Makers of low-priced town and utility bicycles need a rear derailleur: the device that moves the chain from sprocket to sprocket and keeps it taut. Their frames have no threaded hanger, only a slotted dropout, 4 to 5 mm thick with a 10 mm slot. The hub has a 10 mm or 3/8 inch axle with outer nuts, and a 17 mm locknut inside the dropout. The derailleur must stay on the frame while the wheel is out, and be fitted with a spanner and a screwdriver.

It works with a friction lever, 1.2 mm wire, housing with ferrules of up to 6 mm, and 1/2 x 3/32 inch chain, 7.3 mm over its rivets. It lives outdoors in rain, mud and road salt, with an occasional drop of oil.

The maker has press, machining, moulding and assembly lines, and regular suppliers of castings, forgings, headed and sintered parts, springs, rubber, fasteners, heat treatment and plating.

| Need | Target or limit |
|---|---|
| Yearly volume | 500,000 |
| Factory cost | 3 euros at most |
| Mass | 275 g at most |
| Sprockets, 14 to 28 teeth | seven at 5.0 mm or six at 5.5 mm spacing |
| Wire travel over all sprockets | 20 mm at most |
| Wire force | 15 N or more, to draw the wire back; 60 N at most |
| Chain slack to take up | 28 teeth in all |
| Pull in the slack chain | 6 to 15 N in any gear |
| Standing out from the dropout's outer face | 45 mm at most |
| Reach toward the spokes from the chain's centre plane | 8 mm at most |
| Full thumb force on the lever, against the inner stop | 200 N in the wire |
| Knock toward the wheel, at the lower end | 50 N |
| Chain snatch at the lower pulley | 20 N |

## Design

**What the sprockets, lever and frame settle**

Seven sprockets at 5.0 mm need 6 × 5.0 = 30 mm of sideways stroke; six at 5.5 mm need 27.5 mm. Each tooth of difference shifts half a chain pitch, so 28 teeth ask for 28 × 12.7 / 2 = 178 mm of take-up. The lever has no clicks, so the ratio of wire to cage may vary over the stroke. The hard loads are the thumb on the inner stop and the knock, which bends everything back to the axle.

**Hanging from the axle**

A band on the chainstay would need a size for each tube. A separate hanger plate would need a tapped boss and a bolt to join it to the derailleur. I make the hanger part of the derailleur: a claw under the axle nut with a 10.5 mm slot for both axles. A small screw and a stepped nut in the dropout's slot hold it while the wheel is out. A spanner fits the axle nut and the 8 mm cable nut, a screwdriver the claw and limit screws. The stepped nut's flange has a flat that clears the corners of the 17 mm locknut by about 0.8 mm with the axle centred in the claw's slot.

The claw is 3 mm S355. The knock acts 80 mm beyond the pivot. At the claw's hole for the spring hook, 8 mm further back, it gives 50 × 88 = 4.4 N m on a section 12.5 mm wide, or about 235 MPa. Soft DC01 is only guaranteed to 140 MPa. The claw steps 3 mm inward at the pivot, which brings the whole body closer to the wheel.

**30 mm sideways inside 45 mm**

A sliding plunger needs its 30 mm stroke plus some 20 mm of guide, all outboard of the cage on the smallest sprocket. That breaks the 45 mm limit before it has a cap. A parallelogram folds flat: links of 42 mm swinging 46° give 42 × sin 46° = 30.2 mm, and the cap stands 35.3 mm from the dropout.

A slanted parallelogram would follow the sprockets' cone more closely. It also needs pins or pivots set at an angle. With an upright one, every pin passes square through two parallel walls. At 3 euros I take the upright one and accept a larger gap at the small sprockets.

**Wire, return spring and limit screws**

The wire runs from a barrel adjuster under the upper knuckle to a clamp on the outer link, and passes about 20 mm inboard of that link's upper pin. Between barrel and clamp it shortens from 25 to 8 mm, so the stroke takes about 17 mm of wire. The barrel ends in a round bell, because the wire swings more than 20° to either side.

A return spring of 1.6 mm square wire sits in the inner link, with 0.4 N m at the link when the wire is slack. Over 20 mm that is about 20 N. I estimate 19 to 48 N over the stroke.

Two M4 screws in the outer link set the ends of the stroke. A full thumb gives 200 N × 20 mm = 4 N m. The return spring takes some of it; I count on 3.8 N m at the stop, and the inner stop's screw, 15.5 mm from the pin, meets the upper knuckle with 3800 / 15.5 = 245 N.

**Two sprung pivots**

The cage must turn far enough for the slack. It swings 170° between two stop pins, with the lower pulley 79 mm from the pivot. Its spring has 11 turns of 2 mm square wire, about 8.3 N mm per degree, and 35° of preload gives 0.29 N m at rest.

A body fixed to the claw would save a spring and a stop plate, but the claw follows the dropout's slot, whose slope differs between frames. So the body also turns on a sprung pivot, through 70°.

Both pivots use a 7 mm shaft in a bush 28.2 mm long. With 0.1 mm of play, the lower pivot can shift only 0.1 × 80 / 28.2 = 0.3 mm sideways from tilt in the upper one.

**Sheet steel, and what forming asks**

A die-cast aluminium body is the lighter route. At 500,000 a year, pressed steel spreads its tools thinly and needs no machined bores, so cost decides for steel.

- **Knuckles:** drawn from 1.6 mm S355, open toward the links, with a rounded floor edge and holes pierced after drawing. The stop arms are part of the same blank.
- **Links, housing stop and inner plate:** stamped from DC01, 1.2 to 2.3 mm thick. Threads in thin sheet get drawn collars.
- **Claw and outer plate:** stamped from S355.
- **Stop plate:** DC01, case-hardened, since the knuckle knocks on it.
- **Shafts, pins and pivot bushes:** cold-headed C10C, soft enough to rivet.
- **Caps and pulleys:** moulded in PP and acetal.

Claw, knuckles, links, housing stop and cage plates are chromed. The other steel parts made to drawing are zinc plated, except the sintered pulley bushes.

**A cage that clears the spokes**

The plates stand 9 mm apart, 1.7 mm more than the chain. A nut behind the inner plate would reach 4.5 + 1.2 + 4.7 = 10.4 mm from the chain's plane, over the limit. Each pulley bolt therefore screws into a collar of the inner plate and ends at 7 mm. The collar and plate give only three pitches of thread.

The bolt clamps an 8 mm sintered bush between two dust caps. The pulley's hub is 7.6 mm wide, so it keeps 0.4 mm of side play with the bolt tight. Shaft and stop pins are riveted flush in the outer plate, because the chain runs behind them.

**Bought parts**

The E-rings (DIN 6799, 6 mm), cable nut (ISO 4032, M5) and plain washer (ISO 7089, M5) are standard.

**Order of assembly**

1. Stake the upper shaft through stop plate and claw; add the claw screw and nut.
2. Roll a bush into each knuckle. Fit the cable clamp to the outer link.
3. Lay links, return spring, housing stop and knuckles together and rivet the four pins. Add limit screws and barrel with their springs.
4. Hook in the upper spring, wind the linkage past its stop, press it home and fit the E-ring.
5. Rivet shaft and stop pins into the outer plate, build up the pulleys, and close the cage with two bolts.
6. Hook in the cage spring, wind, press home, fit the second E-ring and snap on both caps.

**Check against the brief**

| Target | Verdict |
|---|---|
| 500,000 a year | not shown: pressing, heading and moulding suit it, but the lines' output has to be worked out |
| 3 euros | not costed; pressed steel, the upright parallelogram and riveted joints serve it, but the sum must be done before release, with the aluminium sheet named below |
| 275 g | **missed**: about 309 g, against my own budget of 267 g |
| Sprockets | stroke met: 30.2 mm as set, against 30 mm needed, and up to 39 mm with both screws backed out; shifting at the small sprockets to be tested |
| Wire travel, 20 mm | met: about 17 mm |
| Wire force, 15 to 60 N | to be tested; estimate 19 to 48 N |
| Slack, 28 teeth (178 mm) | to be tested; estimate about 250 mm |
| Chain pull, 6 to 15 N | to be tested; estimate 8 to 11 N |
| Standing out, 45 mm | met: 35.3 mm, and 41 mm with the outer screw fully backed out |
| Toward the spokes, 8 mm | met: 7 mm |
| 200 N, 50 N and 20 N loads | to be tested; only the claw is worked out, at 235 of S355's 355 MPa under the knock. Links, knuckles and cage must follow before release |
| Axles, dropout, locknut, ferrule | axles (10.5 mm slot), dropout (step 9.5 mm wide, 3.5 mm deep) and ferrule (6.1 mm seat) met; locknut not shown, with only about 0.1 mm left at the locknut's corners when a 3/8 inch axle lies at the end of the claw's slot and the claw screw against the near side of its 5.3 mm hole. Tolerances can use that up, so the nut's flat, now 5.8 mm from the screw's axis, must be cut back |
| Rain and salt | to be tested |

The weak spots are my own trade-offs. Strong springs, and knuckles deep enough to hold them, cost the mass. At least 309 − 275 = 34 g must come off, so before release both cage plates and the outer link must change from steel to aluminium sheet. Which alloy and thickness carry the riveted shaft, the pulley bolts' threads and the full thumb force has to be worked out, and the price will rise. The guide pulley should run about 10 mm from a 28-tooth sprocket but 43 to 48 mm from a 14-tooth one, so shifts there will be slower, and whether each one still lands is open until it has been ridden. The cage moves about 2.1 mm per mm of wire at the small end and 1.4 at the large, which rules out a click lever. At its last stop pin the cage spring reaches about 1330 MPa, all that I allow for 1900 MPa wire. The linkage binds if the holes in links and knuckles are out of line, so those get the closest tolerance: in each piece, the two holes for one pin are pierced in one stroke after forming and stand in line within 0.05 mm. A link and a knuckle can then be out by 0.1 mm together, which is all the play that a 4 mm pin has in the link's 4.1 mm holes. The model doesn't have the aluminium sheet yet: its cage plates and outer link are still steel.

design.py (build123d, millimetres) builds the pieces and their assembly, and ends with product, the parts list, where each made piece names the folder of its shop programs. Its other words: bodies: what moves as one, the first standing still; joins: how the copies of a body hold; joints: a tree, each at 0 in the pose drawn; stops: copies that meet at the end of a range; loops: pins that close a linkage; springs: their two ends; order: each copy with the way it comes from, and how far; show: about six seconds of the product at work; stands: false if it is held, hung or bolted down; mounted: what a wall, door or bench holds; part_of: the larger machine; yearly: how many are made in a year; spec: the ratings, loads, sizes and flows of such a product. Part 1 of 2:

FILE: design.py
from math import acos, asin, atan2, ceil, cos, degrees, hypot, radians, sin

from build123d import *

# Pieces are drawn with X along the body, Y up and Z away from the wheel; the upper pivot is at 0 on the claw's face.
# Outlines are corners (x, y, radius).
AXIS_HEIGHT = 99.4

# Claw
CLAW_T, CLAW_OFFSET = 3, 3
AXLE, SLOT_W, SLOT_LEAN = (-40.5, 10.4), 10.5, 15  # slot for 3/8 inch and 10 mm hub axles
CLAW_RAMP = (-19, -12)
CLAW_EDGE = [(-58.5, 16, 15.5), (-49.3, -14.3, 6.8), (-29.5, -4.5, 32), (7.5, -8.9, 7), (7.5, 8.4, 7), (-18.5, 8.4, 16),
             (-25.6, 13, 5)]
CLAW_SCREW, CLAW_SCREW_L = (-45.5, -5.2), 8
GRIP_PITCH, COIN = 1.4, 0.18
NUT_FLANGE, NUT_STEP, NUT_STEP_R = (15.5, 1.5), (9.5, 3.5), 2  # the step lies in the 10 mm slot of a dropout 4 to 5 mm thick
NUT_FLAT = 5.8  # room for a 17 mm hub locknut

# Pivots
SHAFT_D, BORE_D, COLLAR_D, END_PLAY = 7, 7.1, 10.5, 0.1  # end play on each side
CLIP_D, CLIP_GROOVE, CLIP_T, CLIP_LAND = 12, 6, 0.7, 1.2  # DIN 6799
SQUARE, SQUARE_R, CAGE_NECK, STAKE_HEAD = 5.6, 0.8, 6, (8, 0.8)
BUSH_D, BUSH_NECK, BUSH_FLANGE, BUSH_RIM, BUSH_FOOT = 8.8, 10, 12, 0.7, 3.5
WIRE, WIRE_EDGE, HOOK_R, HOOK_L = 2, 0.3, 3, 3.4  # square spring wire of 1900 MPa or more
ANCHOR_D, FLOOR_ANCHOR = 2.7, 30  # holes for the springs' hooks, and their angle in the knuckles' floors
UPPER_COIL, CAGE_COIL = (7.3, 7, 180), (7.8, 11, 226)  # radius, whole turns, angle of the inner hook
UPPER_PRELOAD, CAGE_PRELOAD = 40, 35  # degrees at the stops: 0.5 and 0.3 N m, for 8 to 11 N in the chain
COIL_SQUEEZE = 3  # both coils are so much longer than they sit: 17 and 30 N seat the hooks and take up the end play
STOP_T, STOP_R, NOSE_X, NOSE_Y = 2, 11.3, 2.8, -13.2
NOSE_TAB, PIVOT_SWING = (4.6, 3.1), 70  # the tab's width and height; it runs in a notch of the knuckle

# Linkage
LINK_L, LINK_W, SWING = 42, 18, 46
OUTER_PIN = (19, 23.5)  # x and z
PIN_SLANT, PIN_SPACING = 4, 15
INNER_PIN = (OUTER_PIN[0] - PIN_SLANT, OUTER_PIN[1] - PIN_SPACING)
LOWER_INNER_PIN = (OUTER_PIN[0] + PIN_SLANT, INNER_PIN[1])  # from the cage pivot
BODY_L = LINK_L + 2 * OUTER_PIN[0]
PIN_D, PIN_HEAD, PIN_NECK, PIN_TAIL = 4, (6, 1.6), (4.8, 0.6), (5.6, 0.8)
PIN_STEP = 3.2  # the tail is riveted against a shoulder, so that it can't pinch the links
FIXED_HOLE, STEP_HOLE, RUNNING_HOLE = 4.1, 3.3, 4.1
KNUCKLE_R, KNUCKLE_T, KNUCKLE_EDGE, FLOOR_END, EAR_R = 10.8, 1.6, 3, 10.5, 4.5
FLOOR, UPPER_RIM, LOWER_RIM = 31, STOP_T + 0.5, 2
REST_LUG = (18.5, 0.3)  # start and edge of the lug that the cage's stop pin lands on, close to its foot
UPPER_JOGGLE, LOWER_JOGGLE, JOGGLE_RUN = 21.2, 28.4, 2.6
OUTER_T, OUTER_FACE, OUTER_END = 1.8, 6, 5
PANEL, PANEL_DEPTH, PANEL_PITCH, PANEL_GRID = (41.5, 12), 0.3, 1.2, (33, 8)
BRACKET_X, BRACKET_FACE, BRACKET_Y, CABLE_TAB_X = (10.6, 33.6), -2, -19.5, 15
LIMIT_X, LIMIT_Y, LIMIT_TIP = (15.5, 28.5), -13, -7.5
LIMIT_D, LIMIT_PITCH, LIMIT_L, LIMIT_HEAD = 4, 0.7, 14, (6, 2.4)
LIMIT_TURNS = 3  # in and out; each turn moves the end of the cage's stroke 1.2 to 2.2 mm
LIMIT_COLLAR = (5.2, 1)  # drawn up from the hole's own metal, for four pitches of thread
LIMIT_SEAT = BRACKET_FACE + LIMIT_COLLAR[1]
LIMIT_SPRING = (5.6, 0.6, LIMIT_TIP + LIMIT_L - LIMIT_SEAT)  # outside, wire, fitted length
INNER_T, INNER_WEB_L, INNER_WINDOW = 1.2, 30, (21, 7)
RETURN_WIRE, RETURN_R, RETURN_TURNS, RETURN_PITCH, RETURN_LEG = 1.6, 6.5, 7, 1.7, 14  # square wire
RETURN_PRELOAD = 50  # degrees: 0.4 N m at the link, and 19 to 48 N in the wire over the stroke
RETURN_SHIFT = 2.55  # the coil lies between its pin and the inner link's web, so far off along and across the link
INNER_WEB = RETURN_R + RETURN_WIRE / 2 - RETURN_SHIFT

# Caps
CAP_R, CAP_CENTRE, CAP_END, CAP_H, CAP_CHAMFER = 8.5, -1, 13.8, 4.3, 1.9
CAP_RAMP, CAP_STEP, CAP_WALL = (6, 8.5), 0.7, 1.1
LEG_X, LEG_W, LEG_L, BARB, SNAP_PLAY = 11.7, 2.2, 6, 0.5, 0.15
PEG, PEG_D, PEG_HOLE, PEG_BEAD = (-5.2, 5.2), 1.6, 1.6, 1.7  # two beaded pegs hold the round end down

# Cable fittings
M5, M5_PITCH, M5_HOLE = 5, 0.8, 5.3
CLAMP, CLAMP_HEAD, CLAMP_L = (29, -14), (10, 1.8), 12.5
CLAMP_NECK = (5.1, 1.6)  # square
WASHER_T, WASHER_W, WASHER_TAB, WASHER_TAB_W = 1.8, 11, 4.8, 5
CABLE_D, GROOVE_DEPTH, GROOVE_OFFSET, GROOVE_ANGLE = 1.2, 0.5, 3.3, 22  # seat for 1.2 mm shift wire, aimed at the barrel
HEEL_AT, HEEL, HEEL_H = (0, 4.1), (4, 0.8), 0.4  # as high as the pinched wire stands, so that the washer closes level
NUT_H, PLAIN_D, PLAIN_T = 4.7, 10, 1  # ISO 4032 nut and ISO 7089 washer
LUG_T, LUG_R, LUG_ANGLE, LUG_BEND = 2.3, 5.3, 81.5, (-5.3, 11)
LUG_ROOT, LUG_REACH, LUG_COLLAR = (11, 1.5), 6.3, 1.1  # the housing runs outboard of the chain
BARREL_HEAD, BARREL_L, BARREL_FLUTES, BARREL_CHAMFER = (8.4, 7), 16, 24, 0.3
FERRULE, WIRE_BORE = (6.1, 5.5), 2.2  # seat for the 5.6 to 6 mm ferrule of 4 or 5 mm housing
WIRE_MOUTH, MOUTH_R = 3.3, 4  # the wire leaves over a round bell, up to 30 degrees off the axis
BARREL_SPRING, BARREL_TURNS = (7.4, 0.6, 4.2), (0, 7)  # outside, wire, fitted length; screwed right in, with 5.6 mm of adjustment

# Cage
CAGE_FACE, PLATE_T, CAGE_GAP, BACK_T = -1.5, 1.5, 9, 1.2  # gap for 1/2 x 3/32 inch chain
GUIDE, TENSION = (-15.5, 1), (-20.2, -76.3)
PLATE_EDGE = [(16.5, 0, 13), (-0.5, 25.8, 27), (-24.2, 25.6, 12), (-31.8, 15.8, 4), (-22, -3, 8), (-12.6, -9, 3), (-13.5, -17.3, 12),
              (-44, -78.2, 16), (-51.3, -83.8, 1), (-48, -91, 1.5), (-40, -91.8, 25), (-25, -100, 24), (-12, -98.8, 16),
              (-5.3, -95, 4.5), (-20.8, -59.5, 7), (8, -10.3, 5)]
GUARD_WINDOW = [(-25, 18.8, 2), (-12.5, 22.6, 22), (-0.3, 14, 1.5), (-1.2, 11.3, 1), (-21.5, 11.3, 1)]
WINDOW, WINDOW_R, WINDOW_BAR, BOSS_R = (-20.5, -78.7), 15.3, [(-28, -59.5), (-11.5, -97)], 6.8
REST_PIN, END_PIN, CAGE_SWING = (25, 249), (11.2, 140), 170  # radius and angle
STOP_PIN_D, STOP_PIN_H, STOP_PIN_FOOT, STOP_PIN_NECK, SINK = 4, 6, (6.2, 1), 4, 0.8
KEEPERS = [((1.9, -25.8), -67, 6), ((-52.6, -86.8), 187, 7)]  # root, direction, width
BACK_EDGE = [[(6.6, -9, 4), (-9, 11, 9), (-25, 11, 8), (-25, -7, 7), (-17, -13, 3), (-44.5, -72, 25), (-44.5, -82.2, 3)],
             [(-42, -89, 8), (-30, -97, 14), (-11, -95, 7), (-13, -74, 10), (-27, -57, 8), (-7, -17, 2)]]  # behind the outer plate
BACK_WINDOWS = [[(-34, -66, 2), (-36, -84, 7), (-24, -91, 2), (-22, -85.5, 1.5), (-29, -81, 6), (-27, -66, 2)],
                [(-8, 3, 1.5), (-8, -10, 1.5), (0, -11, 2)]]
RIB_AT, RIB_ANGLE, RIB, RIB_H = (-27, -42), 65, (44, 1.5), 0.8
TEETH, PITCH_R, SEAT_R, TIP_R = 10, 20.55, 4.05, 19.5  # for 12.7 mm chain with 7.75 mm rollers
SLEEVE_D, SLEEVE_BORE, DUST_T, DUST_D, DUST_H = 8.2, 5.1, 0.5, 14.4, 2.2
SLEEVE_L = CAGE_GAP - 2 * DUST_T
PULLEY_FACE = [(4.2, 3.8), (6, 3.8), (6.2, 1.4), (7.7, 1.4), (7.8, 3), (8.6, 3), (9.3, 1.4), (13.5, 1.6), (14.2, 1.05), (17.5, 1.05),
               (TIP_R, 0.6)]  # radius and half width
WEB_MARK, WEB_MARK_D, WEB_MARK_Z = (12, 35), 1.8, 1.2  # radius and angle of the ejector's round mark, its size and its floor
HEX_AF, HEX_H, HEX_DISH, PULLEY_BOLT_L = 8, 3, (6.6, 0.3), 13
BACK_COLLAR = 1.2  # drawn from the inner plate, for three pitches of formed thread
CROSS_M5, CROSS_M4 = (4.8, 1.1, 2), (4.6, 1, 1.6)  # span, arm, depth; the recess has upright walls

UP = (Align.CENTER, Align.CENTER, Align.MIN)
DOWN = (Align.CENTER, Align.CENTER, Align.MAX)
FROM_ROOT = (Align.MIN, Align.CENTER)
SIDE = Plane.XZ
WALL_IN = KNUCKLE_R - KNUCKLE_T
UPPER_WINDING, CAGE_WINDING = (UPPER_COIL, STOP_T, 1, FLOOR_ANCHOR), (CAGE_COIL, CAGE_FACE, -1, 180 - FLOOR_ANCHOR)
CLIP_Z = FLOOR + BUSH_RIM + END_PLAY
REST = 180 + degrees(asin((KNUCKLE_R + STOP_PIN_D / 2) / REST_PIN[0])) - REST_PIN[1]


def polar(radius, angle):
    return radius * cos(radians(angle)), radius * sin(radians(angle))


def step(origin, angle, along, across=0):
    """The point that lies along and across a direction from origin."""
    return tuple(Vector(origin) + Vector(along, across).rotate(Axis.Z, angle))[:2]


def anchor(coil, angle=None):
    """Where a pivot spring's hook stands: the inner one, or one at that angle."""
    return polar(hypot(coil[0], HOOK_R), angle or coil[2])


def outline(corners):
    """A polygon whose corners are rounded where they give a radius."""
    with BuildSketch() as sketch:
        with BuildLine():
            Polyline([c[:2] for c in corners], close=True)
        make_face()
        for x, y, radius in (c for c in corners if len(c) == 3):
            fillet(sketch.vertices().sort_by_distance((x, y, 0))[0], radius)
    return sketch.sketch


def slot(a, b, width):
    """A bar with round ends about two points."""
    span = Vector(b) - Vector(a)
    with BuildSketch() as bar:
        with Locations(Vector(a) + span / 2):
            SlotCenterToCenter(span.length, width, rotation=degrees(atan2(span.Y, span.X)))
    return bar.sketch


def turned(profile):
    """A round body from its (radius, z) corners."""
    with BuildPart() as body:
        with BuildSketch(SIDE):
            add(outline(profile))
        revolve()
    return body.part


def strip(points, t, radius):
    """The section of a bent sheet about its middle line."""
    with BuildSketch() as section:
        with BuildLine():
            FilletPolyline(points, radius=radius + t / 2)
            offset(amount=t / 2, kind=Kind.INTERSECTION)
        make_face()
    return section.sketch


def flange(root, direction, width, t, leaf, angle=90):
    """A leaf bent up from an edge of a sheet, at an inside radius of half the thickness."""
    hinge = Axis((0, 0, 1.5 * t), (0, -1, 0))
    with BuildPart() as bent:
        with BuildSketch(Plane.YZ):
            Rectangle(width, t, align=(Align.CENTER, Align.MIN))
        revolve(axis=hinge, revolution_arc=angle)
        with BuildSketch(Plane(Plane.XY.location * Pos(0, 0, 1.5 * t) * Rot(0, -angle, 0) * Pos(0, 0, -1.5 * t))):
            add(leaf)
        extrude(amount=t)
    return Pos(root) * Rot(0, 0, direction) * bent.part


def tab(root, direction, width, t, height):
    """A plain upright tab that stands height above the sheet."""
    length = height - t / 2
    return flange(root, direction, width, t, outline([(0, -width / 2), (length, -width / 2, 0.6), (length, width / 2, 0.6), (0, width / 2)]))


def cross(span, arm):
    """The corners of a cross recess."""
    quarter = [(span / 2, -arm / 2), (span / 2, arm / 2), (arm, arm / 2), (arm / 2, arm)]
    return [step((0, 0), angle, *corner) for angle in range(0, 360, 90) for corner in quarter]


def claw_outline():
    left, right = [[(*step(AXLE, 90 - SLOT_LEAN, along, side * SLOT_W / 2), radius) for along, radius in ends]
                   for side, ends in ((1, [(-SLOT_W / 2, 5.2), (15.5, 2)]), (-1, [(17.5, 3), (-SLOT_W / 2, 5.2)]))]
    return outline(left + CLAW_EDGE + right)


def claw_form():
    """The offset strip with the grip pattern round the axle."""
    with BuildPart() as form:
        with BuildSketch(SIDE.rotated((0, 0, -SLOT_LEAN))):
            high, low = CLAW_OFFSET - CLAW_T / 2, -CLAW_T / 2
            add(strip([(-75, high), (CLAW_RAMP[0], high), (CLAW_RAMP[1], low), (30, low)], CLAW_T, CLAW_T))
        extrude(amount=40, both=True)
        grid = [(i * GRIP_PITCH, j * GRIP_PITCH) for i in range(-7, 4) for j in range(-7, 8)]
        pits = [(u, v) for u, v in grid if 0.9 < hypot(min(u, 0), v) - SLOT_W / 2 < 4.6]
        with Locations(Pos(*AXLE, CLAW_OFFSET) * Rot(0, 0, 90 - SLOT_LEAN)), Locations(pits):
            add(stud(0.7, 35), rotation=(180, 0, 0), mode=Mode.SUBTRACT)
    return form.part


def make_claw():
    with BuildPart() as claw:
        with BuildSketch():
            add(claw_outline())
            RectangleRounded(SQUARE + 0.1, SQUARE + 0.1, SQUARE_R, mode=Mode.SUBTRACT)
            with Locations(CLAW_SCREW):
                Circle(M5_HOLE / 2, mode=Mode.SUBTRACT)
            with Locations(anchor(UPPER_COIL)):  # room for the spring's hook
                Circle(CLAW_T / 2, mode=Mode.SUBTRACT)
        extrude(amount=2 * CLAW_T, both=True)
        add(claw_form(), mode=Mode.INTERSECT)
    return claw.part


def nut_flange():
    with BuildSketch() as sketch:
        Circle(NUT_FLANGE[0] / 2)
        split(bisect_by=SIDE.offset(-NUT_FLAT))
    return sketch.sketch


def make_claw_nut():
    with BuildPart() as nut:
        with BuildSketch():
            RectangleRounded(NUT_STEP[0], NUT_STEP[0], NUT_STEP_R)
        extrude(amount=-NUT_STEP[1])
        with BuildSketch(Plane.XY.offset(-NUT_STEP[1])):
            add(nut_flange())
        extrude(amount=-NUT_FLANGE[1])
        Hole(M5 / 2)
    return nut.part


def make_stop_plate():
    root, (width, height), half = NOSE_X - STOP_T / 2, NOSE_TAB, 6.5
    with BuildPart() as plate:
        with BuildSketch():
            add(outline([(-STOP_R, 3.5, 3), (-STOP_R, -3.5, 3), (root - 1, NOSE_Y, 1), (root, NOSE_Y), (root, -half, 1), (half, -half, 3),
                         (half, half, 3), (-4, half, 4)]))
            RectangleRounded(SQUARE + 0.1, SQUARE + 0.1, SQUARE_R, mode=Mode.SUBTRACT)
            with Locations(anchor(UPPER_COIL)):
                Circle(ANCHOR_D / 2, mode=Mode.SUBTRACT)
        extrude(amount=STOP_T)
        add(tab((root, NOSE_Y + width / 2), 0, width, STOP_T, height))
    return plate.part


def shaft_body(seat):
    """Collar, journal and E-ring groove, from the face that the collar sits on."""
    r, collar, groove_end = SHAFT_D / 2, BUSH_FOOT - END_PLAY, CLIP_Z + CLIP_T + 0.05
    return turned([(0, seat), (COLLAR_D / 2, seat), (COLLAR_D / 2, collar, 0.3), (r, collar), (r, CLIP_Z), (CLIP_GROOVE / 2, CLIP_Z),
                   (CLIP_GROOVE / 2, groove_end), (r, groove_end), (r, groove_end + CLIP_LAND, 0.3), (0, groove_end + CLIP_LAND)])


def make_upper_shaft():
    with BuildPart() as shaft:
        add(shaft_body(STOP_T))
        with BuildSketch(Plane.XY.offset(-CLAW_T)):
            RectangleRounded(SQUARE, SQUARE, SQUARE_R)
        extrude(amount=CLAW_T + STOP_T)
        with Locations((0, 0, -CLAW_T)):
            Cylinder(STAKE_HEAD[0] / 2, STAKE_HEAD[1], align=DOWN)
    return shaft.part


def sunk_tail(d):
    """A neck through the outer plate, riveted flush so that the chain passes it."""
    return turned([(0, 0), (d / 2, 0), (d / 2, SINK - PLATE_T), (d / 2 + SINK, -PLATE_T), (0, -PLATE_T)])


def make_cage_shaft():
    with BuildPart() as shaft:
        add(shaft_body(CAGE_FACE))
        with Locations((0, 0, CAGE_FACE)):
            add(sunk_tail(CAGE_NECK))
    return shaft.part


def make_stop_pin():
    with BuildPart() as pin:
        Cylinder(STOP_PIN_D / 2, STOP_PIN_H, align=UP)
        fillet(pin.edges().sort_by(Axis.Z)[-1], 0.5)
        Cylinder(STOP_PIN_FOOT[0] / 2, STOP_PIN_FOOT[1], align=UP)
        add(sunk_tail(STOP_PIN_NECK))
    return pin.part


def bush_wall():
    """The bush's outside from its foot to the neck in the knuckle's floor."""
    seat, shoulder = FLOOR - KNUCKLE_T, BUSH_FLANGE / 2
    return [(BUSH_D / 2, BUSH_FOOT), (BUSH_D / 2, seat - 3), (shoulder, seat - 1), (shoulder, seat), (BUSH_NECK / 2, seat)]


def make_pivot_bush():
    rim, top = BUSH_FLANGE / 2, FLOOR + BUSH_RIM
    with BuildPart() as bush:
        add(turned([(0, BUSH_FOOT), *bush_wall(), (BUSH_NECK / 2, FLOOR), (rim, FLOOR), (rim, top, 0.3), (0, top)]))
        Hole(BORE_D / 2)
    return bush.part


def wire_section(radius, wire):
    with BuildSketch(SIDE) as section, Locations((radius, 0)):
        RectangleRounded(wire, wire, WIRE_EDGE)
    return section.sketch


def torsion_spring(place, radius, wire, pitch, wound, hand, first, last):
    """A coil that starts on +X of place; both legs are given as leaving +X toward +Y."""
    parts = ceil(wound / 90)
    rise = pitch * wound / 360
    arc = Helix(pitch, rise / parts, radius).edge()
    with BuildPart() as coil:
        add(wire_section(radius, wire))
        sweep(path=Wire([Pos(0, 0, rise * n / parts) * Rot(0, 0, wound * n / parts) * arc for n in range(parts)]), is_frenet=True, clean=False)
        add([Rot(180, 0, 0) * first, Pos(0, 0, rise) * Rot(0, 0, wound) * last], clean=False)
    with BuildPart() as spring, Locations(place):
        add(coil.part if hand > 0 else coil.part.mirror(SIDE), clean=False)
    return spring.part


def coil_of(coil, seat, between):
    """Angle that a hook leads by, angle wound and pitch of a pivot spring whose hooks stand so many degrees apart."""
    lead = degrees(atan2(HOOK_R, coil[0]))
    wound = 360 * coil[1] + between - 2 * lead
    return lead, wound, (FLOOR - KNUCKLE_T - seat - 2 * HOOK_R) * 360 / wound


def pivot_spring(coil, seat, hand, floor_angle):
    """One hook stands in the plate at seat, the other in the knuckle's floor."""
    radius, _, start = coil
    lead, wound, pitch = coil_of(coil, seat, hand * (floor_angle - start) % 360)
    with BuildPart() as hook:
        add(wire_section(radius, WIRE))
        revolve(axis=Axis((0, 0, HOOK_R), (1, 0, 0)), revolution_arc=90)
        extrude(hook.faces().sort_by(Axis.Z)[-1], HOOK_L)
    return torsion_spring(Pos(0, 0, seat + HOOK_R) * Rot(0, 0, start + hand * lead), radius, WIRE, pitch, wound, hand, hook.part, hook.part)


def make_upper_spring():
    return pivot_spring(*UPPER_WINDING)


def make_cage_spring():
    return pivot_spring(*CAGE_WINDING)


def return_coil():
    """Angle wound and length of the leg that bears on the outer pin."""
    along, across = PIN_SLANT + RETURN_SHIFT, PIN_SPACING - RETURN_SHIFT
    reach, gap = hypot(along, across), RETURN_R + (PIN_D + RETURN_WIRE) / 2
    lean = degrees(asin(gap / reach) - atan2(along, across))
    return 360 * RETURN_TURNS + 90 + lean, (reach**2 - gap**2) ** 0.5 + 1.5


def make_return_spring():
    wound, leg = return_coil()
    legs = [extrude(wire_section(RETURN_R, RETURN_WIRE), -length) for length in (RETURN_LEG, leg)]
    return torsion_spring(Pos(0, 0, -RETURN_PITCH * wound / 720), RETURN_R, RETURN_WIRE, RETURN_PITCH, wound, -1, *legs)


def knuckle_form(inset):
    """The drawn shell's outside, or its inside at an inset of one thickness."""
    with BuildPart() as form:
        with BuildSketch(Plane.XY.offset(-10)):
            add(slot((0, 0), (60, 0), 2 * (KNUCKLE_R - inset)))
        extrude(amount=10 + FLOOR - inset)
        fillet(form.edges().group_by(Axis.Z)[-1], KNUCKLE_EDGE - inset)
    return form.part


def joggle(start):
    """The lower wall's step down to the limit screws, in plan."""
    wall = KNUCKLE_T / 2 - KNUCKLE_R
    return strip([(FLOOR_END, wall), (start, wall), (start + JOGGLE_RUN, LIMIT_Y), (40, LIMIT_Y)], KNUCKLE_T, KNUCKLE_T / 2)

def knuckle_side(inner_pin, rim):
    ear_top = OUTER_PIN[1] + EAR_R
    with BuildSketch() as wall:
        add(outline([(-12, rim), (inner_pin[0] - 7, rim), step(inner_pin, -80, EAR_R - 0.1), OUTER_PIN, (OUTER_PIN[0], ear_top), (FLOOR_END + 1, ear_top), (FLOOR_END, ear_top + 1),
                     (FLOOR_END, FLOOR + 1), (-12, FLOOR + 1)]))
        add(slot(OUTER_PIN, inner_pin, 2 * EAR_R))
    return wall.sketch


def barb_window():
    # Takes the cap's barb
    return Pos(LEG_X, FLOOR - LEG_L + SNAP_PLAY) * RectangleRounded(LEG_W + 2 * SNAP_PLAY, 2.5, 0.3, align=(Align.CENTER, Align.MAX))

def knuckle(inner_pin, rim, arm, arm_start, coil):
    """A shell that opens toward +X, with two pairs of ears and the arm that a limit screw meets."""
    with BuildPart() as stop_arm:
        extrude(joggle(arm_start), FLOOR, both=True)
        with BuildSketch(SIDE):
            add(outline(arm))
        extrude(amount=20, mode=Mode.INTERSECT)
    with BuildPart() as shell:
        add(knuckle_form(0))
        add(knuckle_form(KNUCKLE_T), mode=Mode.SUBTRACT)
        with BuildSketch(SIDE):
            add(knuckle_side(inner_pin, rim))
        extrude(amount=20, both=True, mode=Mode.INTERSECT)
        add(stop_arm.part)
        with BuildSketch(SIDE):
            with Locations(OUTER_PIN, inner_pin):
                Circle(STEP_HOLE / 2)
            add(barb_window())
        extrude(amount=20, both=True, mode=Mode.SUBTRACT)
        with BuildSketch(SIDE), Locations(OUTER_PIN, inner_pin):
            Circle(FIXED_HOLE / 2)
        extrude(amount=-20, mode=Mode.SUBTRACT)
        with BuildSketch(Plane.XY.offset(FLOOR)):
            Circle(BUSH_NECK / 2 + 0.05)
            with Locations(anchor(coil, FLOOR_ANCHOR)):
                Circle(ANCHOR_D / 2)
            with Locations(PEG, (PEG[0], -PEG[1])):
                Circle(PEG_HOLE / 2)
        extrude(amount=-KNUCKLE_T, mode=Mode.SUBTRACT)
    return shell.part


def upper_arm():
    # Its edge lies square to the low screw at full swing
    tip = step(OUTER_PIN, -SWING, LIMIT_X[0], LIMIT_TIP - 0.1)
    return [step(tip, -SWING, -9), (*step(tip, -SWING, 5), 1), (*step(tip, -SWING, 5, -8), 2), step(INNER_PIN, -110, EAR_R - 0.1)]


def lower_arm():
    # Its edge lies under the high screw, and its heel is the cage's stop
    root, face, end = LOWER_INNER_PIN[0], OUTER_PIN[1] + LIMIT_TIP, OUTER_PIN[0] + LINK_L - LIMIT_X[1] + 3
    start, edge = REST_LUG
    return [(root, face), (end, face, 1), (end, face - 6, 2), (root + 1.5, edge, 2), (start, edge, 1), (start, face)]


def pivot_notch():
    # Its ends meet the stop plate's tab at both ends of the body's swing
    wall = KNUCKLE_R - KNUCKLE_T / 2
    x, y = polar(wall, -degrees(acos(NOSE_X / wall)) - PIVOT_SWING)
    rear, top = NOSE_X + STOP_T, STOP_T + NOSE_TAB[1] + 0.8
    return outline([(x, 0), (rear, 0), (rear, top, 0.6), (x, top)]), outline([(y, 0), (y, top), (-15, top), (-15, 0)])


def make_upper_knuckle():
    from_below, from_behind = pivot_notch()
    with BuildPart() as shell:
        add(knuckle(INNER_PIN, UPPER_RIM, upper_arm(), UPPER_JOGGLE, UPPER_COIL))
        extrude(SIDE * from_below, 20, (0, -1, 0), mode=Mode.SUBTRACT)
        extrude(Plane.YZ * from_behind, 20, (-1, 0, 0), mode=Mode.SUBTRACT)
    return shell.part


def make_lower_knuckle():
    x, y = polar(END_PIN[0], END_PIN[1] + REST + CAGE_SWING)
    notch_end = x + ((STOP_PIN_D / 2) ** 2 - (y + KNUCKLE_R) ** 2) ** 0.5
    with BuildPart() as shell:
        add(knuckle(LOWER_INNER_PIN, LOWER_RIM, lower_arm(), LOWER_JOGGLE, CAGE_COIL).mirror(Plane.YZ))
        with Locations((notch_end, 0, CAGE_FACE + STOP_PIN_H + 0.5)):  # the second stop pin's way
            Box(notch_end + REST_LUG[0], 30, 5, align=(Align.MAX, Align.CENTER, Align.MAX), mode=Mode.SUBTRACT)
    return shell.part


def cap_hollow():
    # Room for the shaft's end and its E-ring
    with BuildPart() as hollow:
        with BuildSketch():
            Circle(CLIP_D / 2 + 0.4)
            Rectangle(CAP_END - 1.5, 12, align=FROM_ROOT)
        extrude(amount=CAP_H - CAP_STEP - CAP_WALL)
        Cone(6, 4.8, CAP_H - CAP_WALL, align=UP)
    return hollow.part


def make_cap():
    leg_out = WALL_IN - 0.05
    with BuildPart() as leg:
        with BuildSketch(Plane.YZ):
            add(outline([(leg_out - 1.6, 1), (leg_out - 0.2, 1), (leg_out, -LEG_L), (WALL_IN + BARB, -LEG_L), (WALL_IN + BARB - 0.05, -LEG_L - 0.4),
                         (leg_out - 0.3, -LEG_L - 2), (leg_out - 1.2, -LEG_L - 2)]))
        extrude(amount=LEG_W, both=True)
        with BuildSketch(Plane.XY.offset(1)):
            Rectangle(LEG_W, 30)
        extrude(amount=-15, taper=1, mode=Mode.INTERSECT)
    with BuildPart() as cap:
        with BuildSketch():
            add(slot((CAP_CENTRE, 0), (20, 0), 2 * CAP_R))
        extrude(amount=CAP_H)
        chamfer(cap.edges().group_by(Axis.Z)[-1], CAP_CHAMFER)
        with BuildSketch(SIDE):
            low = CAP_H - CAP_STEP
            add(outline([(-12, 0), (CAP_END, 0), (CAP_END - 0.1, low), (CAP_RAMP[1], low), (CAP_RAMP[0], CAP_H), (-12, CAP_H)]))
        extrude(amount=CAP_R + 1, both=True, mode=Mode.INTERSECT)
        add(cap_hollow(), mode=Mode.SUBTRACT)
        with Locations((LEG_X, 0)):
            add([leg.part, leg.part.mirror(SIDE)])
        with Locations(PEG, (PEG[0], -PEG[1])):
            r, under = PEG_D / 2, -KNUCKLE_T
            add(turned([(0, 0), (r, 0), (r, under + 0.1), (PEG_BEAD / 2, under - 0.2), (r - 0.2, under - 1), (0, under - 1)]))
    return cap.part


def link_form(inset):
    """The outer link's outside, or its inside at an inset of one thickness."""
    r = OUTER_FACE - inset
    with BuildPart() as form:
        with BuildSketch(SIDE):
            add(outline([(-r, -20), (LINK_L + r, -20), (LINK_L + r, r, r), (-r, r, r)]))
        extrude(amount=LINK_W / 2 - inset, both=True)
        fillet([e for e in form.edges() if e.center().Z > -15 and abs(e.center().Y) > 1], 1.5 * OUTER_T - inset)
    return form.part


def stud(size, slope):
    """One point of a coined pattern."""
    with BuildPart() as point:
        with BuildSketch():
            Rectangle(size, size)
        extrude(amount=COIN, taper=90 - slope)
    return point.part


def panel_coin():
    """What the coining die sinks into the outer link's face: a panel with a field of studs."""
    with BuildPart() as coin:
        with BuildSketch(Plane((LINK_L / 2, 0, OUTER_FACE))):
            RectangleRounded(*PANEL, 0.8)
        extrude(amount=-PANEL_DEPTH, taper=45)
        with Locations((LINK_L / 2, 0, OUTER_FACE - PANEL_DEPTH)), GridLocations(PANEL_PITCH, PANEL_PITCH, *PANEL_GRID):
            add(stud(PANEL_PITCH, 20), mode=Mode.SUBTRACT)
    return coin.part


def bracket_section():
    wall, face, low = (OUTER_T - LINK_W) / 2, BRACKET_FACE - OUTER_T / 2, BRACKET_Y + OUTER_T / 2
    return strip([(wall, 1), (wall, face), (low, face), (low, -20)], OUTER_T, OUTER_T / 2)


def link_side():
    ear = [(-OUTER_END, 8), (-OUTER_END, -EAR_R, 4.4), (3.5, -EAR_R, 3), (6.5, BRACKET_FACE + OUTER_T / 2, 2)]
    return outline(ear + [(LINK_L - x, *rest) for x, *rest in reversed(ear)])


def make_outer_link():
    left, right = BRACKET_X
    with BuildPart() as bracket:
        with BuildSketch(Plane.YZ):
            add(bracket_section())
        extrude(amount=right)
        with BuildSketch():
            knee = BRACKET_Y + 1.5 * OUTER_T
            add(outline([(left, 0), (left, knee, 4), (CABLE_TAB_X, knee), (CABLE_TAB_X, -25), (right, -25), (right, 0)]))
        extrude(amount=20, both=True, mode=Mode.INTERSECT)
        with BuildSketch(SIDE):
            add(outline([(0, 2), (0, -6), (CABLE_TAB_X + 2, -6, 2), (CLAMP[0] - 4.5, CLAMP[1] - 5.3, 4), (right, CLAMP[1] - 5.3, 2), (right, 2)]))
            with Locations(CLAMP):
                RectangleRounded(CLAMP_NECK[0] + 0.1, CLAMP_NECK[0] + 0.1, SQUARE_R, mode=Mode.SUBTRACT)
        extrude(amount=25, mode=Mode.INTERSECT)
        with Locations([(x, LIMIT_Y, BRACKET_FACE) for x in LIMIT_X]):
            Cylinder(LIMIT_COLLAR[0] / 2, LIMIT_COLLAR[1], align=UP)
            Hole(LIMIT_D / 2)
    with BuildPart() as link:
        add(link_form(0))
        add(link_form(OUTER_T), mode=Mode.SUBTRACT)
        with BuildSketch(SIDE):
            add(link_side())
            with Locations((0, 0), (LINK_L, 0)):
                Circle(RUNNING_HOLE / 2, mode=Mode.SUBTRACT)
        extrude(amount=LINK_W, both=True, mode=Mode.INTERSECT)
        add(bracket.part)
        add(panel_coin(), mode=Mode.SUBTRACT)
    return link.part


def make_inner_link():
    # A channel behind the outer link
    reach, flat = INNER_WEB - INNER_T / 2, LINK_W - 3 * INNER_T
    with BuildSketch() as cheek:
        with Locations((reach, 0)):
            SlotCenterToCenter(LINK_L, 2 * reach, rotation=90)
            with GridLocations(0, LINK_L, 1, 2):
                Circle(RUNNING_HOLE / 2, mode=Mode.SUBTRACT)
    with BuildPart() as link:
        with BuildSketch():
            Rectangle(INNER_WEB_L, flat)
            SlotOverall(*INNER_WINDOW, mode=Mode.SUBTRACT)
        extrude(amount=INNER_T)
        for side in (1, -1):
            add(flange((0, side * flat / 2), side * 90, INNER_WEB_L, INNER_T, cheek.sketch))
    return link.part


def link_pin(grip):
    with BuildPart() as pin:
        Cylinder(PIN_D / 2, KNUCKLE_R + WALL_IN, align=DOWN)
        Cylinder(PIN_STEP / 2, grip, align=DOWN)
        Cylinder(PIN_NECK[0] / 2, PIN_NECK[1], align=UP)
        with Locations((0, 0, PIN_NECK[1])):
            Cylinder(PIN_HEAD[0] / 2, PIN_HEAD[1], align=UP)
        with Locations((0, 0, -grip)):
            Cylinder(PIN_TAIL[0] / 2, PIN_TAIL[1], align=DOWN)
        fillet(pin.edges().group_by(Axis.Z)[-1] + pin.edges().group_by(Axis.Z)[0], 0.6)
    return pin.part


def make_long_pin():
    return link_pin(2 * KNUCKLE_R + LUG_T)


def make_short_pin():
    return link_pin(2 * KNUCKLE_R)


def lug_plane():
    """The outer face of the housing stop's lug, at the barrel's axis; Z runs along the wire."""
    return Pos(0, 0, 1.5 * LUG_T) * Rot(0, LUG_ANGLE, 0) * Pos(-LUG_REACH, 0, -1.5 * LUG_T)


def make_housing_stop():
    """Drawn with Z downward, Y away from the wheel and the origin at the bend, over the barrel."""
    outer, inner = [(x - LUG_ROOT[0], z - LUG_ROOT[1]) for x, z in (OUTER_PIN, INNER_PIN)]
    far, near = LUG_BEND
    with BuildSketch() as lug:
        add(outline([(0, -far), (0, -near), (1.5, -near, 1), step((LUG_REACH, 0), -55, LUG_R), step((LUG_REACH, 0), 90, LUG_R)]))
        with Locations((LUG_REACH, 0)):
            Circle(LUG_R)
    with BuildPart() as stop:
        with BuildSketch():
            add(slot(outer, inner, 8))
            add(outline([(0, far), (4, far, 2), (inner[0] + 3.5, inner[1] - 1.5), (inner[0], near + 3), (0, near)]))
            with Locations(outer, inner):
                Circle(STEP_HOLE / 2, mode=Mode.SUBTRACT)
        extrude(amount=LUG_T)
        middle = (near + far) / 2
        add(flange((0, middle), 180, near - far, LUG_T, Pos(0, middle) * lug.sketch, LUG_ANGLE))
        with Locations(lug_plane()):
            Cylinder((M5 + LUG_T) / 2, LUG_T + LUG_COLLAR, align=UP)
            Cylinder(M5 / 2, LUG_T + LUG_COLLAR, align=UP, mode=Mode.SUBTRACT)
    return stop.part


def barrel_blank(stem):
    """The barrel before it is knurled and drilled: a bell in the stem's tip, the ferrule's seat in the head."""
    (d, h), (seat, depth) = BARREL_HEAD, FERRULE
    flare = (WIRE_MOUTH - WIRE_BORE) / 2
    throat = (2 * MOUTH_R * flare - flare**2) ** 0.5 - BARREL_L
    with BuildPart() as blank:
        with BuildSketch(SIDE):
            with BuildLine():
                bell = TangentArc((WIRE_BORE / 2, throat), (WIRE_MOUTH / 2, -BARREL_L), tangent=(0, -1))
                Polyline(bell @ 1, *stem[1:], (d / 2, 0), (d / 2, h - BARREL_CHAMFER), (d / 2 - BARREL_CHAMFER, h), (seat / 2, h),
                         (seat / 2, h - depth), (0, h - depth), (0, throat), bell @ 0)
            make_face()
        revolve()
    return blank.part


def make_barrel_adjuster():
    d, h = BARREL_HEAD
    with BuildPart() as barrel:
        add(barrel_blank(shank(M5, BARREL_L)))
        with PolarLocations(d / 2 + 0.25, BARREL_FLUTES):
            Box(0.7, 0.7, h, rotation=(0, 0, 45), align=UP, mode=Mode.SUBTRACT)
        Hole(WIRE_BORE / 2)
    return barrel.part


def coil_spring(outside, wire, length):
    with BuildPart() as spring:
        Cylinder(outside / 2, length, align=UP)
        Hole(outside / 2 - wire)
    return spring.part


def make_barrel_spring():
    return coil_spring(*BARREL_SPRING)


def make_limit_spring():
    return coil_spring(*LIMIT_SPRING)


def shank(d, length):
    return [(0, -length), (d / 2 - 0.5, -length), (d / 2, 0.5 - length), (d / 2, 0)]


def pan_head(d, h):
    return [(d / 2, 0), (d / 2, h, h / 2), (0, h)]


def make_limit_screw():
    with BuildPart() as screw:
        add(turned(shank(LIMIT_D, LIMIT_L) + pan_head(*LIMIT_HEAD)))
        with BuildSketch(Plane.XY.offset(LIMIT_HEAD[1])):
            Polygon(cross(*CROSS_M4[:2]), align=None)
        extrude(amount=-CROSS_M4[2], mode=Mode.SUBTRACT)
    return screw.part


def hex_head():
    r, (dish, depth) = HEX_AF / 2 + 0.7, HEX_DISH
    return [(r, 0), (r, HEX_H - 0.5), (HEX_AF / 2 - 0.1, HEX_H), (dish / 2, HEX_H), (dish / 2 - depth, HEX_H - depth), (0, HEX_H - depth)]


def hex_screw(length):
    with BuildPart() as screw:
        add(turned(shank(M5, length) + hex_head()))
        with BuildSketch():
            RegularPolygon(HEX_AF / 2, 6, major_radius=False)
        extrude(amount=length, both=True, mode=Mode.INTERSECT)
        with BuildSketch(Plane.XY.offset(HEX_H)):
            Polygon(cross(*CROSS_M5[:2]), align=None)
        extrude(amount=-CROSS_M5[2], mode=Mode.SUBTRACT)
    return screw.part


def make_claw_screw():
    return hex_screw(CLAW_SCREW_L)


def make_pulley_bolt():
    return hex_screw(PULLEY_BOLT_L)


def make_cable_bolt():
    with BuildPart() as bolt:
        add(turned(shank(M5, CLAMP_L) + pan_head(*CLAMP_HEAD)))
        with BuildSketch():
            RectangleRounded(CLAMP_NECK[0], CLAMP_NECK[0], SQUARE_R)
        extrude(amount=-CLAMP_NECK[1])
    return bolt.part


def rib(at, size, angle, height, top):
    """An embossed rib, down from the face at top."""
    with BuildPart() as bead:
        with BuildSketch(Plane((*at, top))):
            SlotOverall(size[0] + 2 * height, size[1] + 2 * height, rotation=angle)
        extrude(amount=-height, taper=45)
    return bead.part


def washer_form():
    """The bent strip with the wire's groove and the heel."""
    middle, upright = WASHER_T / 2, WASHER_TAB + WASHER_T / 2
    with BuildPart() as form:
        with BuildSketch(SIDE):
            add(strip([(-10, middle), (upright, middle), (upright, 10)], WASHER_T, WASHER_T / 2))
        extrude(amount=10, both=True)
        with Locations(Rot(0, 0, -GROOVE_ANGLE) * Pos(0, -GROOVE_OFFSET, WASHER_T - GROOVE_DEPTH + CABLE_D / 2)):
            Cylinder(CABLE_D / 2, 14, rotation=(0, 90, 0), mode=Mode.SUBTRACT)
        add(rib(HEEL_AT, HEEL, 0, HEEL_H, -WASHER_T).mirror(Plane.XY))
        add(rib(HEEL_AT, HEEL, 0, HEEL_H, 0).mirror(Plane.XY), mode=Mode.SUBTRACT)
    return form.part


def make_cable_washer():
    # Drawn as it sits on the pinched wire, which is left out
    root, half, tab_half = WASHER_TAB - WASHER_T / 2, WASHER_W / 2, WASHER_TAB_W / 2
    side = [(10, tab_half), (root, tab_half), (root, half, 1), (-half, half, 2.5)]
    with BuildPart() as washer:
        with BuildSketch():
            add(outline(side + [(x, -y, *radius) for x, y, *radius in reversed(side)]))
            Circle(M5_HOLE / 2, mode=Mode.SUBTRACT)
        extrude(amount=WASHER_T + HEEL_H + OUTER_T - 0.1)
        add(washer_form(), mode=Mode.INTERSECT)
    return washer.part


def make_outer_plate():
    with BuildSketch() as window:
        with Locations(WINDOW):
            Circle(WINDOW_R)
        add(outline(WINDOW_BAR + [(15, -50)]), mode=Mode.SUBTRACT)
        with Locations(TENSION):
            Circle(BOSS_R, mode=Mode.SUBTRACT)
        fillet(window.vertices(), 1.2)
    with BuildPart() as plate:
        with BuildSketch():
            add(outline(PLATE_EDGE))
            add([outline(GUARD_WINDOW), window.sketch], mode=Mode.SUBTRACT)
            with Locations(GUIDE, TENSION):
                Circle(M5_HOLE / 2, mode=Mode.SUBTRACT)
            with Locations(anchor(CAGE_COIL)):
                Circle(ANCHOR_D / 2, mode=Mode.SUBTRACT)
        extrude(amount=-PLATE_T)
        for at, neck in (((0, 0), CAGE_NECK), (polar(*REST_PIN), STOP_PIN_NECK), (polar(*END_PIN), STOP_PIN_NECK)):
            with Locations(at):
                add(sunk_tail(neck + 0.05), mode=Mode.SUBTRACT)
    return plate.part


def make_inner_plate():
    roots = [[step(root, way, back, side * width / 2) for back, side in ((-1, -1), (0, -1), (0, 1), (-1, 1))] for root, way, width in KEEPERS]
    with BuildPart() as plate:
        with BuildSketch():
            add(outline(roots[0] + BACK_EDGE[0] + roots[1] + BACK_EDGE[1]))
            add([outline(window) for window in BACK_WINDOWS], mode=Mode.SUBTRACT)
        extrude(amount=BACK_T)
        with Locations(GUIDE, TENSION):
            Cylinder((M5 + BACK_T) / 2, BACK_COLLAR, align=DOWN)
            Hole(M5 / 2)
        add(rib(RIB_AT, RIB, RIB_ANGLE, RIB_H, 0))
        add(rib(RIB_AT, RIB, RIB_ANGLE, RIB_H, BACK_T), mode=Mode.SUBTRACT)
        for keeper in KEEPERS:
            add(tab(*keeper, BACK_T, CAGE_GAP - 0.5))
    return plate.part

def make_pulley():
    with BuildPart() as pulley:
        add(turned(PULLEY_FACE + [(r, -z) for r, z in reversed(PULLEY_FACE)]))
        with PolarLocations(PITCH_R, TEETH, start_angle=180 / TEETH):
            Hole(SEAT_R)
        with Locations((*polar(*WEB_MARK), WEB_MARK_Z)):
            Cylinder(WEB_MARK_D / 2, 1, align=UP, mode=Mode.SUBTRACT)
    return pulley.part


def make_pulley_bush():
    with BuildPart() as bush:
        Cylinder(SLEEVE_D / 2, SLEEVE_L)
        Hole(SLEEVE_BORE / 2)
    return bush.part

def dust_form(inset):
    r = DUST_D / 2 - inset
    return turned([(0, -inset), (r, -inset, 1.5 - inset), (r, -DUST_H), (0, -DUST_H)])


def make_dust_cap():
    with BuildPart() as cap:
        add(dust_form(0))
        add(dust_form(DUST_T), mode=Mode.SUBTRACT)
        Hole(M5_HOLE / 2)
    return cap.part


def make_e_ring():
    with BuildPart() as ring:
        with BuildSketch():
            Circle(CLIP_D / 2)
            Circle(CLIP_GROOVE / 2, mode=Mode.SUBTRACT)
            add(outline([(0, 2.6), (2, 2.6), (7, 4), (7, -4), (2, -2.6), (0, -2.6)]), mode=Mode.SUBTRACT)
        extrude(amount=CLIP_T)
    return ring.part


def make_nut():
    r = HEX_AF / 2
    with BuildPart() as nut:
        with BuildSketch():
            RegularPolygon(r, 6, major_radius=False)
        extrude(amount=NUT_H)
        add(turned([(0, 0), (r, 0), (r + 0.8, 0.5), (r + 0.8, NUT_H - 0.5), (r, NUT_H), (0, NUT_H)]), mode=Mode.INTERSECT)
        Hole(M5 / 2)
    return nut.part


def make_plain_washer():
    with BuildPart() as washer:
        Cylinder(PLAIN_D / 2, PLAIN_T, align=UP)
        Hole(M5_HOLE / 2)
    return washer.part


UPPER = Pos(0, 0, AXIS_HEIGHT) * Rot(90, 0, 0)
LOWER = UPPER * Pos(BODY_L, 0)
UPRIGHT, HANGING = Rot(-90, 0, 0), Rot(90, 0, 0)
OUTER = UPPER * Pos(OUTER_PIN[0], 0, OUTER_PIN[1])
INNER = UPPER * Pos(INNER_PIN[0], 0, INNER_PIN[1])
OUTER_END_PIN, INNER_END_PIN = OUTER * Pos(LINK_L, 0), INNER * Pos(LINK_L, 0)
LUG = UPPER * Pos(LUG_ROOT[0], -KNUCKLE_R, LUG_ROOT[1]) * HANGING
LUG_EYE = LUG * lug_plane() * Rot(180, 0, 0)
BARREL = LUG_EYE * Pos(0, 0, BARREL_SPRING[2])
LIMITS = [OUTER * Pos(x, LIMIT_Y, LIMIT_SEAT) for x in LIMIT_X]
CLAMP_SEAT = OUTER * Pos(CLAMP[0], BRACKET_Y, CLAMP[1]) * UPRIGHT
WASHER_SEAT = CLAMP_SEAT * Pos(0, 0, -HEEL_H - WASHER_T)
PULLEYS = [LOWER * Pos(*at, CAGE_FACE - PLATE_T - CAGE_GAP / 2) for at in (GUIDE, TENSION)]
RETURN = INNER_END_PIN * Pos(-RETURN_SHIFT, 0, RETURN_SHIFT) * UPRIGHT * Rot(0, 0, 90)

if __name__ == "__main__":
    bush, ring, cap, pulley, dust_cap = make_pivot_bush(), make_e_ring(), make_cap(), make_pulley(), make_dust_cap()
    long_pin, short_pin, stop_pin, bolt, sleeve = make_long_pin(), make_short_pin(), make_stop_pin(), make_pulley_bolt(), make_pulley_bush()
    limit_screw, limit_spring = make_limit_screw(), make_limit_spring()
    assembly = Compound(children=[
        UPPER * make_claw(),  # Claw-1
        UPPER * Pos(*CLAW_SCREW, CLAW_OFFSET) * Rot(0, 0, 22) * make_claw_screw(),  # Claw screw-1
        UPPER * Pos(*CLAW_SCREW, CLAW_OFFSET - CLAW_T) * Rot(0, 0, -SLOT_LEAN) * make_claw_nut(),  # Claw nut-1
        UPPER * make_stop_plate(),  # Stop plate-1
        UPPER * make_upper_shaft(),  # Upper shaft-1
        UPPER * make_upper_spring(),  # Upper spring-1
        UPPER * make_upper_knuckle(),  # Upper knuckle-1
        LOWER * make_lower_knuckle(),  # Lower knuckle-1
        *[place * bush for place in (UPPER, LOWER)],  # Pivot bush
        *[place * Pos(0, 0, CLIP_Z) * ring for place in (UPPER, LOWER * Rot(0, 0, 180))],  # E-ring
        *[place * Pos(0, 0, FLOOR) * cap for place in (UPPER, LOWER * Rot(0, 0, 180))],  # Cap
        OUTER * make_outer_link(),  # Outer link-1
        INNER * Pos(LINK_L / 2, 0, -INNER_WEB - INNER_T) * make_inner_link(),  # Inner link-1
        *[place * Pos(0, KNUCKLE_R) * UPRIGHT * long_pin for place in (OUTER, INNER)],  # Long pin
        *[place * Pos(0, KNUCKLE_R) * UPRIGHT * short_pin for place in (OUTER_END_PIN, INNER_END_PIN)],  # Short pin
        RETURN * make_return_spring(),  # Return spring-1
        LUG * make_housing_stop(),  # Housing stop-1
        BARREL * make_barrel_adjuster(),  # Barrel adjuster-1
        LUG_EYE * make_barrel_spring(),  # Barrel spring-1
        *[place * Pos(0, 0, LIMIT_SPRING[2]) * Rot(0, 0, 65) * limit_screw for place in LIMITS],  # Limit screw
        *[place * limit_spring for place in LIMITS],  # Limit spring
        CLAMP_SEAT * Pos(0, 0, OUTER_T) * make_cable_bolt(),  # Cable bolt-1
        WASHER_SEAT * make_cable_washer(),  # Cable washer-1
        WASHER_SEAT * Pos(0, 0, -PLAIN_T) * make_plain_washer(),  # Plain washer-1
        WASHER_SEAT * Pos(0, 0, -PLAIN_T - NUT_H) * make_nut(),  # Cable nut-1
        LOWER * make_cage_shaft(),  # Cage shaft-1
        LOWER * make_cage_spring(),  # Cage spring-1
        LOWER * Pos(0, 0, CAGE_FACE) * make_outer_plate(),  # Outer plate-1
        *[LOWER * Pos(*polar(*at), CAGE_FACE) * stop_pin for at in (REST_PIN, END_PIN)],  # Stop pin
        LOWER * Pos(0, 0, CAGE_FACE - PLATE_T - CAGE_GAP - BACK_T) * make_inner_plate(),  # Inner plate-1
        PULLEYS[0] * Rot(0, 0, 15) * pulley,  # Guide pulley-1
        PULLEYS[1] * pulley,  # Tension pulley-1
        *[place * sleeve for place in PULLEYS],  # Pulley bush
        *[place * Rot(flip, 0, 0) * Pos(0, 0, CAGE_GAP / 2) * dust_cap for place in PULLEYS for flip in (0, 180)],  # Dust cap
        *[place * Pos(0, 0, CAGE_GAP / 2 + PLATE_T) * Rot(0, 0, turn) * bolt for place, turn in zip(PULLEYS, (26, 6))],  # Pulley bolt
    ])


def point(place, x=0, y=0, z=0):
    return [round(v, 3) for v in (place * Pos(x, y, z)).position]


def hinge(name, on, moves, place, axis, **more):
    return {"name": name, "type": "hinge", "on": on, "moves": moves, "at": point(place), "axis": axis, **more}


def screw(name, on, place, pitch, turns, spring, copy, **more):
    return {"name": name, "type": "screw", "on": on, "moves": name, "at": point(place), "axis": list(Plane(place).z_dir), "pitch": pitch,
            "range": [360 * n for n in turns], "holds_by": [spring, copy], **more}


def put(copies, way, travel=40):
    return {"put": copies.split(", "), "from": list(way), "travel": travel}


def made(material, finish, *names, **more):
    return {name: {"folder": name.lower().replace(" ", "_"), "material": material, "finish": finish, **more} for name in names}


OUT, IN, ABOVE, BELOW = (0, -1, 0), (0, 1, 0), (0, 0, 1), (0, 0, -1)
SHEET, HEADED, BOLT = "steel DC01", "cold-heading steel C10C", "bolt steel 23MnB4"
STRONG_SHEET = "structural steel S355"
BARREL_WAY = Plane(BARREL).z_dir
HOOK_TIP = FLOOR - KNUCKLE_T + HOOK_L
RETURN_HALF = RETURN_PITCH * return_coil()[0] / 720

product = {
    "name": "Rear derailleur",
    "yearly": 500000,
    "pieces": {
        # The chrome lies on nickel
        **made(STRONG_SHEET, "chrome", "Claw", "Upper knuckle", "Lower knuckle", "Outer plate"),
        **made(SHEET, "chrome", "Outer link", "Inner link", "Housing stop", "Inner plate"),
        **made(SHEET, "zinc steel", "Stop plate", "Cable washer", "Dust cap"),
        **made(BOLT, "zinc steel", "Claw screw", "Cable bolt", "Pulley bolt"),
        **made(HEADED, "zinc steel", "Claw nut", "Limit screw", "Barrel adjuster"),
        **made(HEADED, "zinc steel", "Upper shaft", "Cage shaft", "Pivot bush", "Long pin", "Short pin", "Stop pin", set=True),
        **made("spring steel", "zinc steel", "Upper spring", "Cage spring", "Return spring", "Barrel spring", "Limit spring"),
        **made("sintered steel", "steel", "Pulley bush"),
        **made("PP", "black plastic", "Cap"),
        **made("acetal (POM)", "black plastic", "Guide pulley", folder="pulley"),
        **made("acetal (POM)", "#c00f1e plastic", "Tension pulley", folder="pulley"),
        "E-ring": {"bought": "DIN6799 6"},
        "Cable nut": {"bought": "ISO4032 M5"},
        "Plain washer": {"bought": "ISO7089 M5"},
    },
    "bodies": {
        "claw": ["Claw-1"],
        "upper knuckle": ["Upper knuckle-1", "Pivot bush-1", "Cap-1", "Long pin-1", "Long pin-2", "Housing stop-1", "Barrel spring-1"],
        "outer link": ["Outer link-1", "Limit spring-1", "Limit spring-2", "Cable bolt-1", "Cable washer-1", "Plain washer-1", "Cable nut-1"],
        "inner link": ["Inner link-1"],
        "lower knuckle": ["Lower knuckle-1", "Pivot bush-2", "Cap-2", "Short pin-1", "Short pin-2", "Return spring-1", "Cage spring-1"],
        "cage": ["Outer plate-1", "Inner plate-1", "Cage shaft-1", "E-ring-2", "Stop pin-1", "Stop pin-2", "Pulley bolt-1", "Pulley bolt-2",
                 "Pulley bush-1", "Pulley bush-2", "Dust cap-1", "Dust cap-2", "Dust cap-3", "Dust cap-4"],
        "guide pulley": ["Guide pulley-1"],
        "tension pulley": ["Tension pulley-1"],
        "barrel": ["Barrel adjuster-1"],
        "low screw": ["Limit screw-1"],
        "high screw": ["Limit screw-2"],
    },
    "joins": [
        # The long pins clamp the upper knuckle's wall with the housing stop, and the upper shaft the stop plate with the claw.
        ["Upper shaft-1", "Claw-1", "stake"], ["Cage shaft-1", "Outer plate-1", "stake"],
        *[[f"Stop pin-{n}", "Outer plate-1", "stake"] for n in (1, 2)],
        *[[f"Long pin-{n}", "Housing stop-1", "stake"] for n in (1, 2)],
        *[[f"Short pin-{n}", "Lower knuckle-1", "stake"] for n in (1, 2)],
        ["Pivot bush-1", "Upper knuckle-1", "stake"], ["Pivot bush-2", "Lower knuckle-1", "stake"],
        ["Cap-1", "Upper knuckle-1", "snap"], ["Cap-2", "Lower knuckle-1", "snap"],
    ],
    "joints": [
        hinge("pivot", "claw", "upper knuckle", UPPER, OUT, range=[0, PIVOT_SWING]),
        # The range is that between the limit screws as set; with both backed out it is -8 to 53, a stroke of 39 mm
        hinge("shift", "upper knuckle", "outer link", OUTER, ABOVE, range=[0, SWING]),
        hinge("inner pin", "upper knuckle", "inner link", INNER, ABOVE),
        hinge("lower pin", "outer link", "lower knuckle", OUTER_END_PIN, ABOVE),
        hinge("cage", "lower knuckle", "cage", LOWER, OUT, range=[round(REST, 1), round(REST + CAGE_SWING, 1)]),
        hinge("guide", "cage", "guide pulley", PULLEYS[0], OUT),
        hinge("tension", "cage", "tension pulley", PULLEYS[1], OUT),
        # These three have no end stop: their ranges are those over which the springs still press
        screw("barrel", "upper knuckle", BARREL, M5_PITCH, BARREL_TURNS, "Barrel spring-1", "Barrel adjuster-1"),
        *[screw(name, "outer link", place, LIMIT_PITCH, (-LIMIT_TURNS, LIMIT_TURNS), f"Limit spring-{n}", f"Limit screw-{n}", after={"shift": SWING / 2})
          for n, place, name in zip((1, 2), LIMITS, ("low screw", "high screw"))],
    ],
    "loops": [{"between": ["inner link", "lower knuckle"], "at": point(INNER_END_PIN), "axis": ABOVE}],
    "stops": [
        {"joint": "pivot", "at": 0, "between": ["Upper knuckle-1", "Stop plate-1"]},
        {"joint": "pivot", "at": PIVOT_SWING, "between": ["Upper knuckle-1", "Stop plate-1"]},
        {"joint": "shift", "at": 0, "between": ["Limit screw-2", "Lower knuckle-1"]},
        {"joint": "shift", "at": SWING, "between": ["Limit screw-1", "Upper knuckle-1"]},
        {"joint": "cage", "at": round(REST, 1), "between": ["Stop pin-1", "Lower knuckle-1"]},
        {"joint": "cage", "at": round(REST + CAGE_SWING, 1), "between": ["Stop pin-2", "Lower knuckle-1"]},
    ],
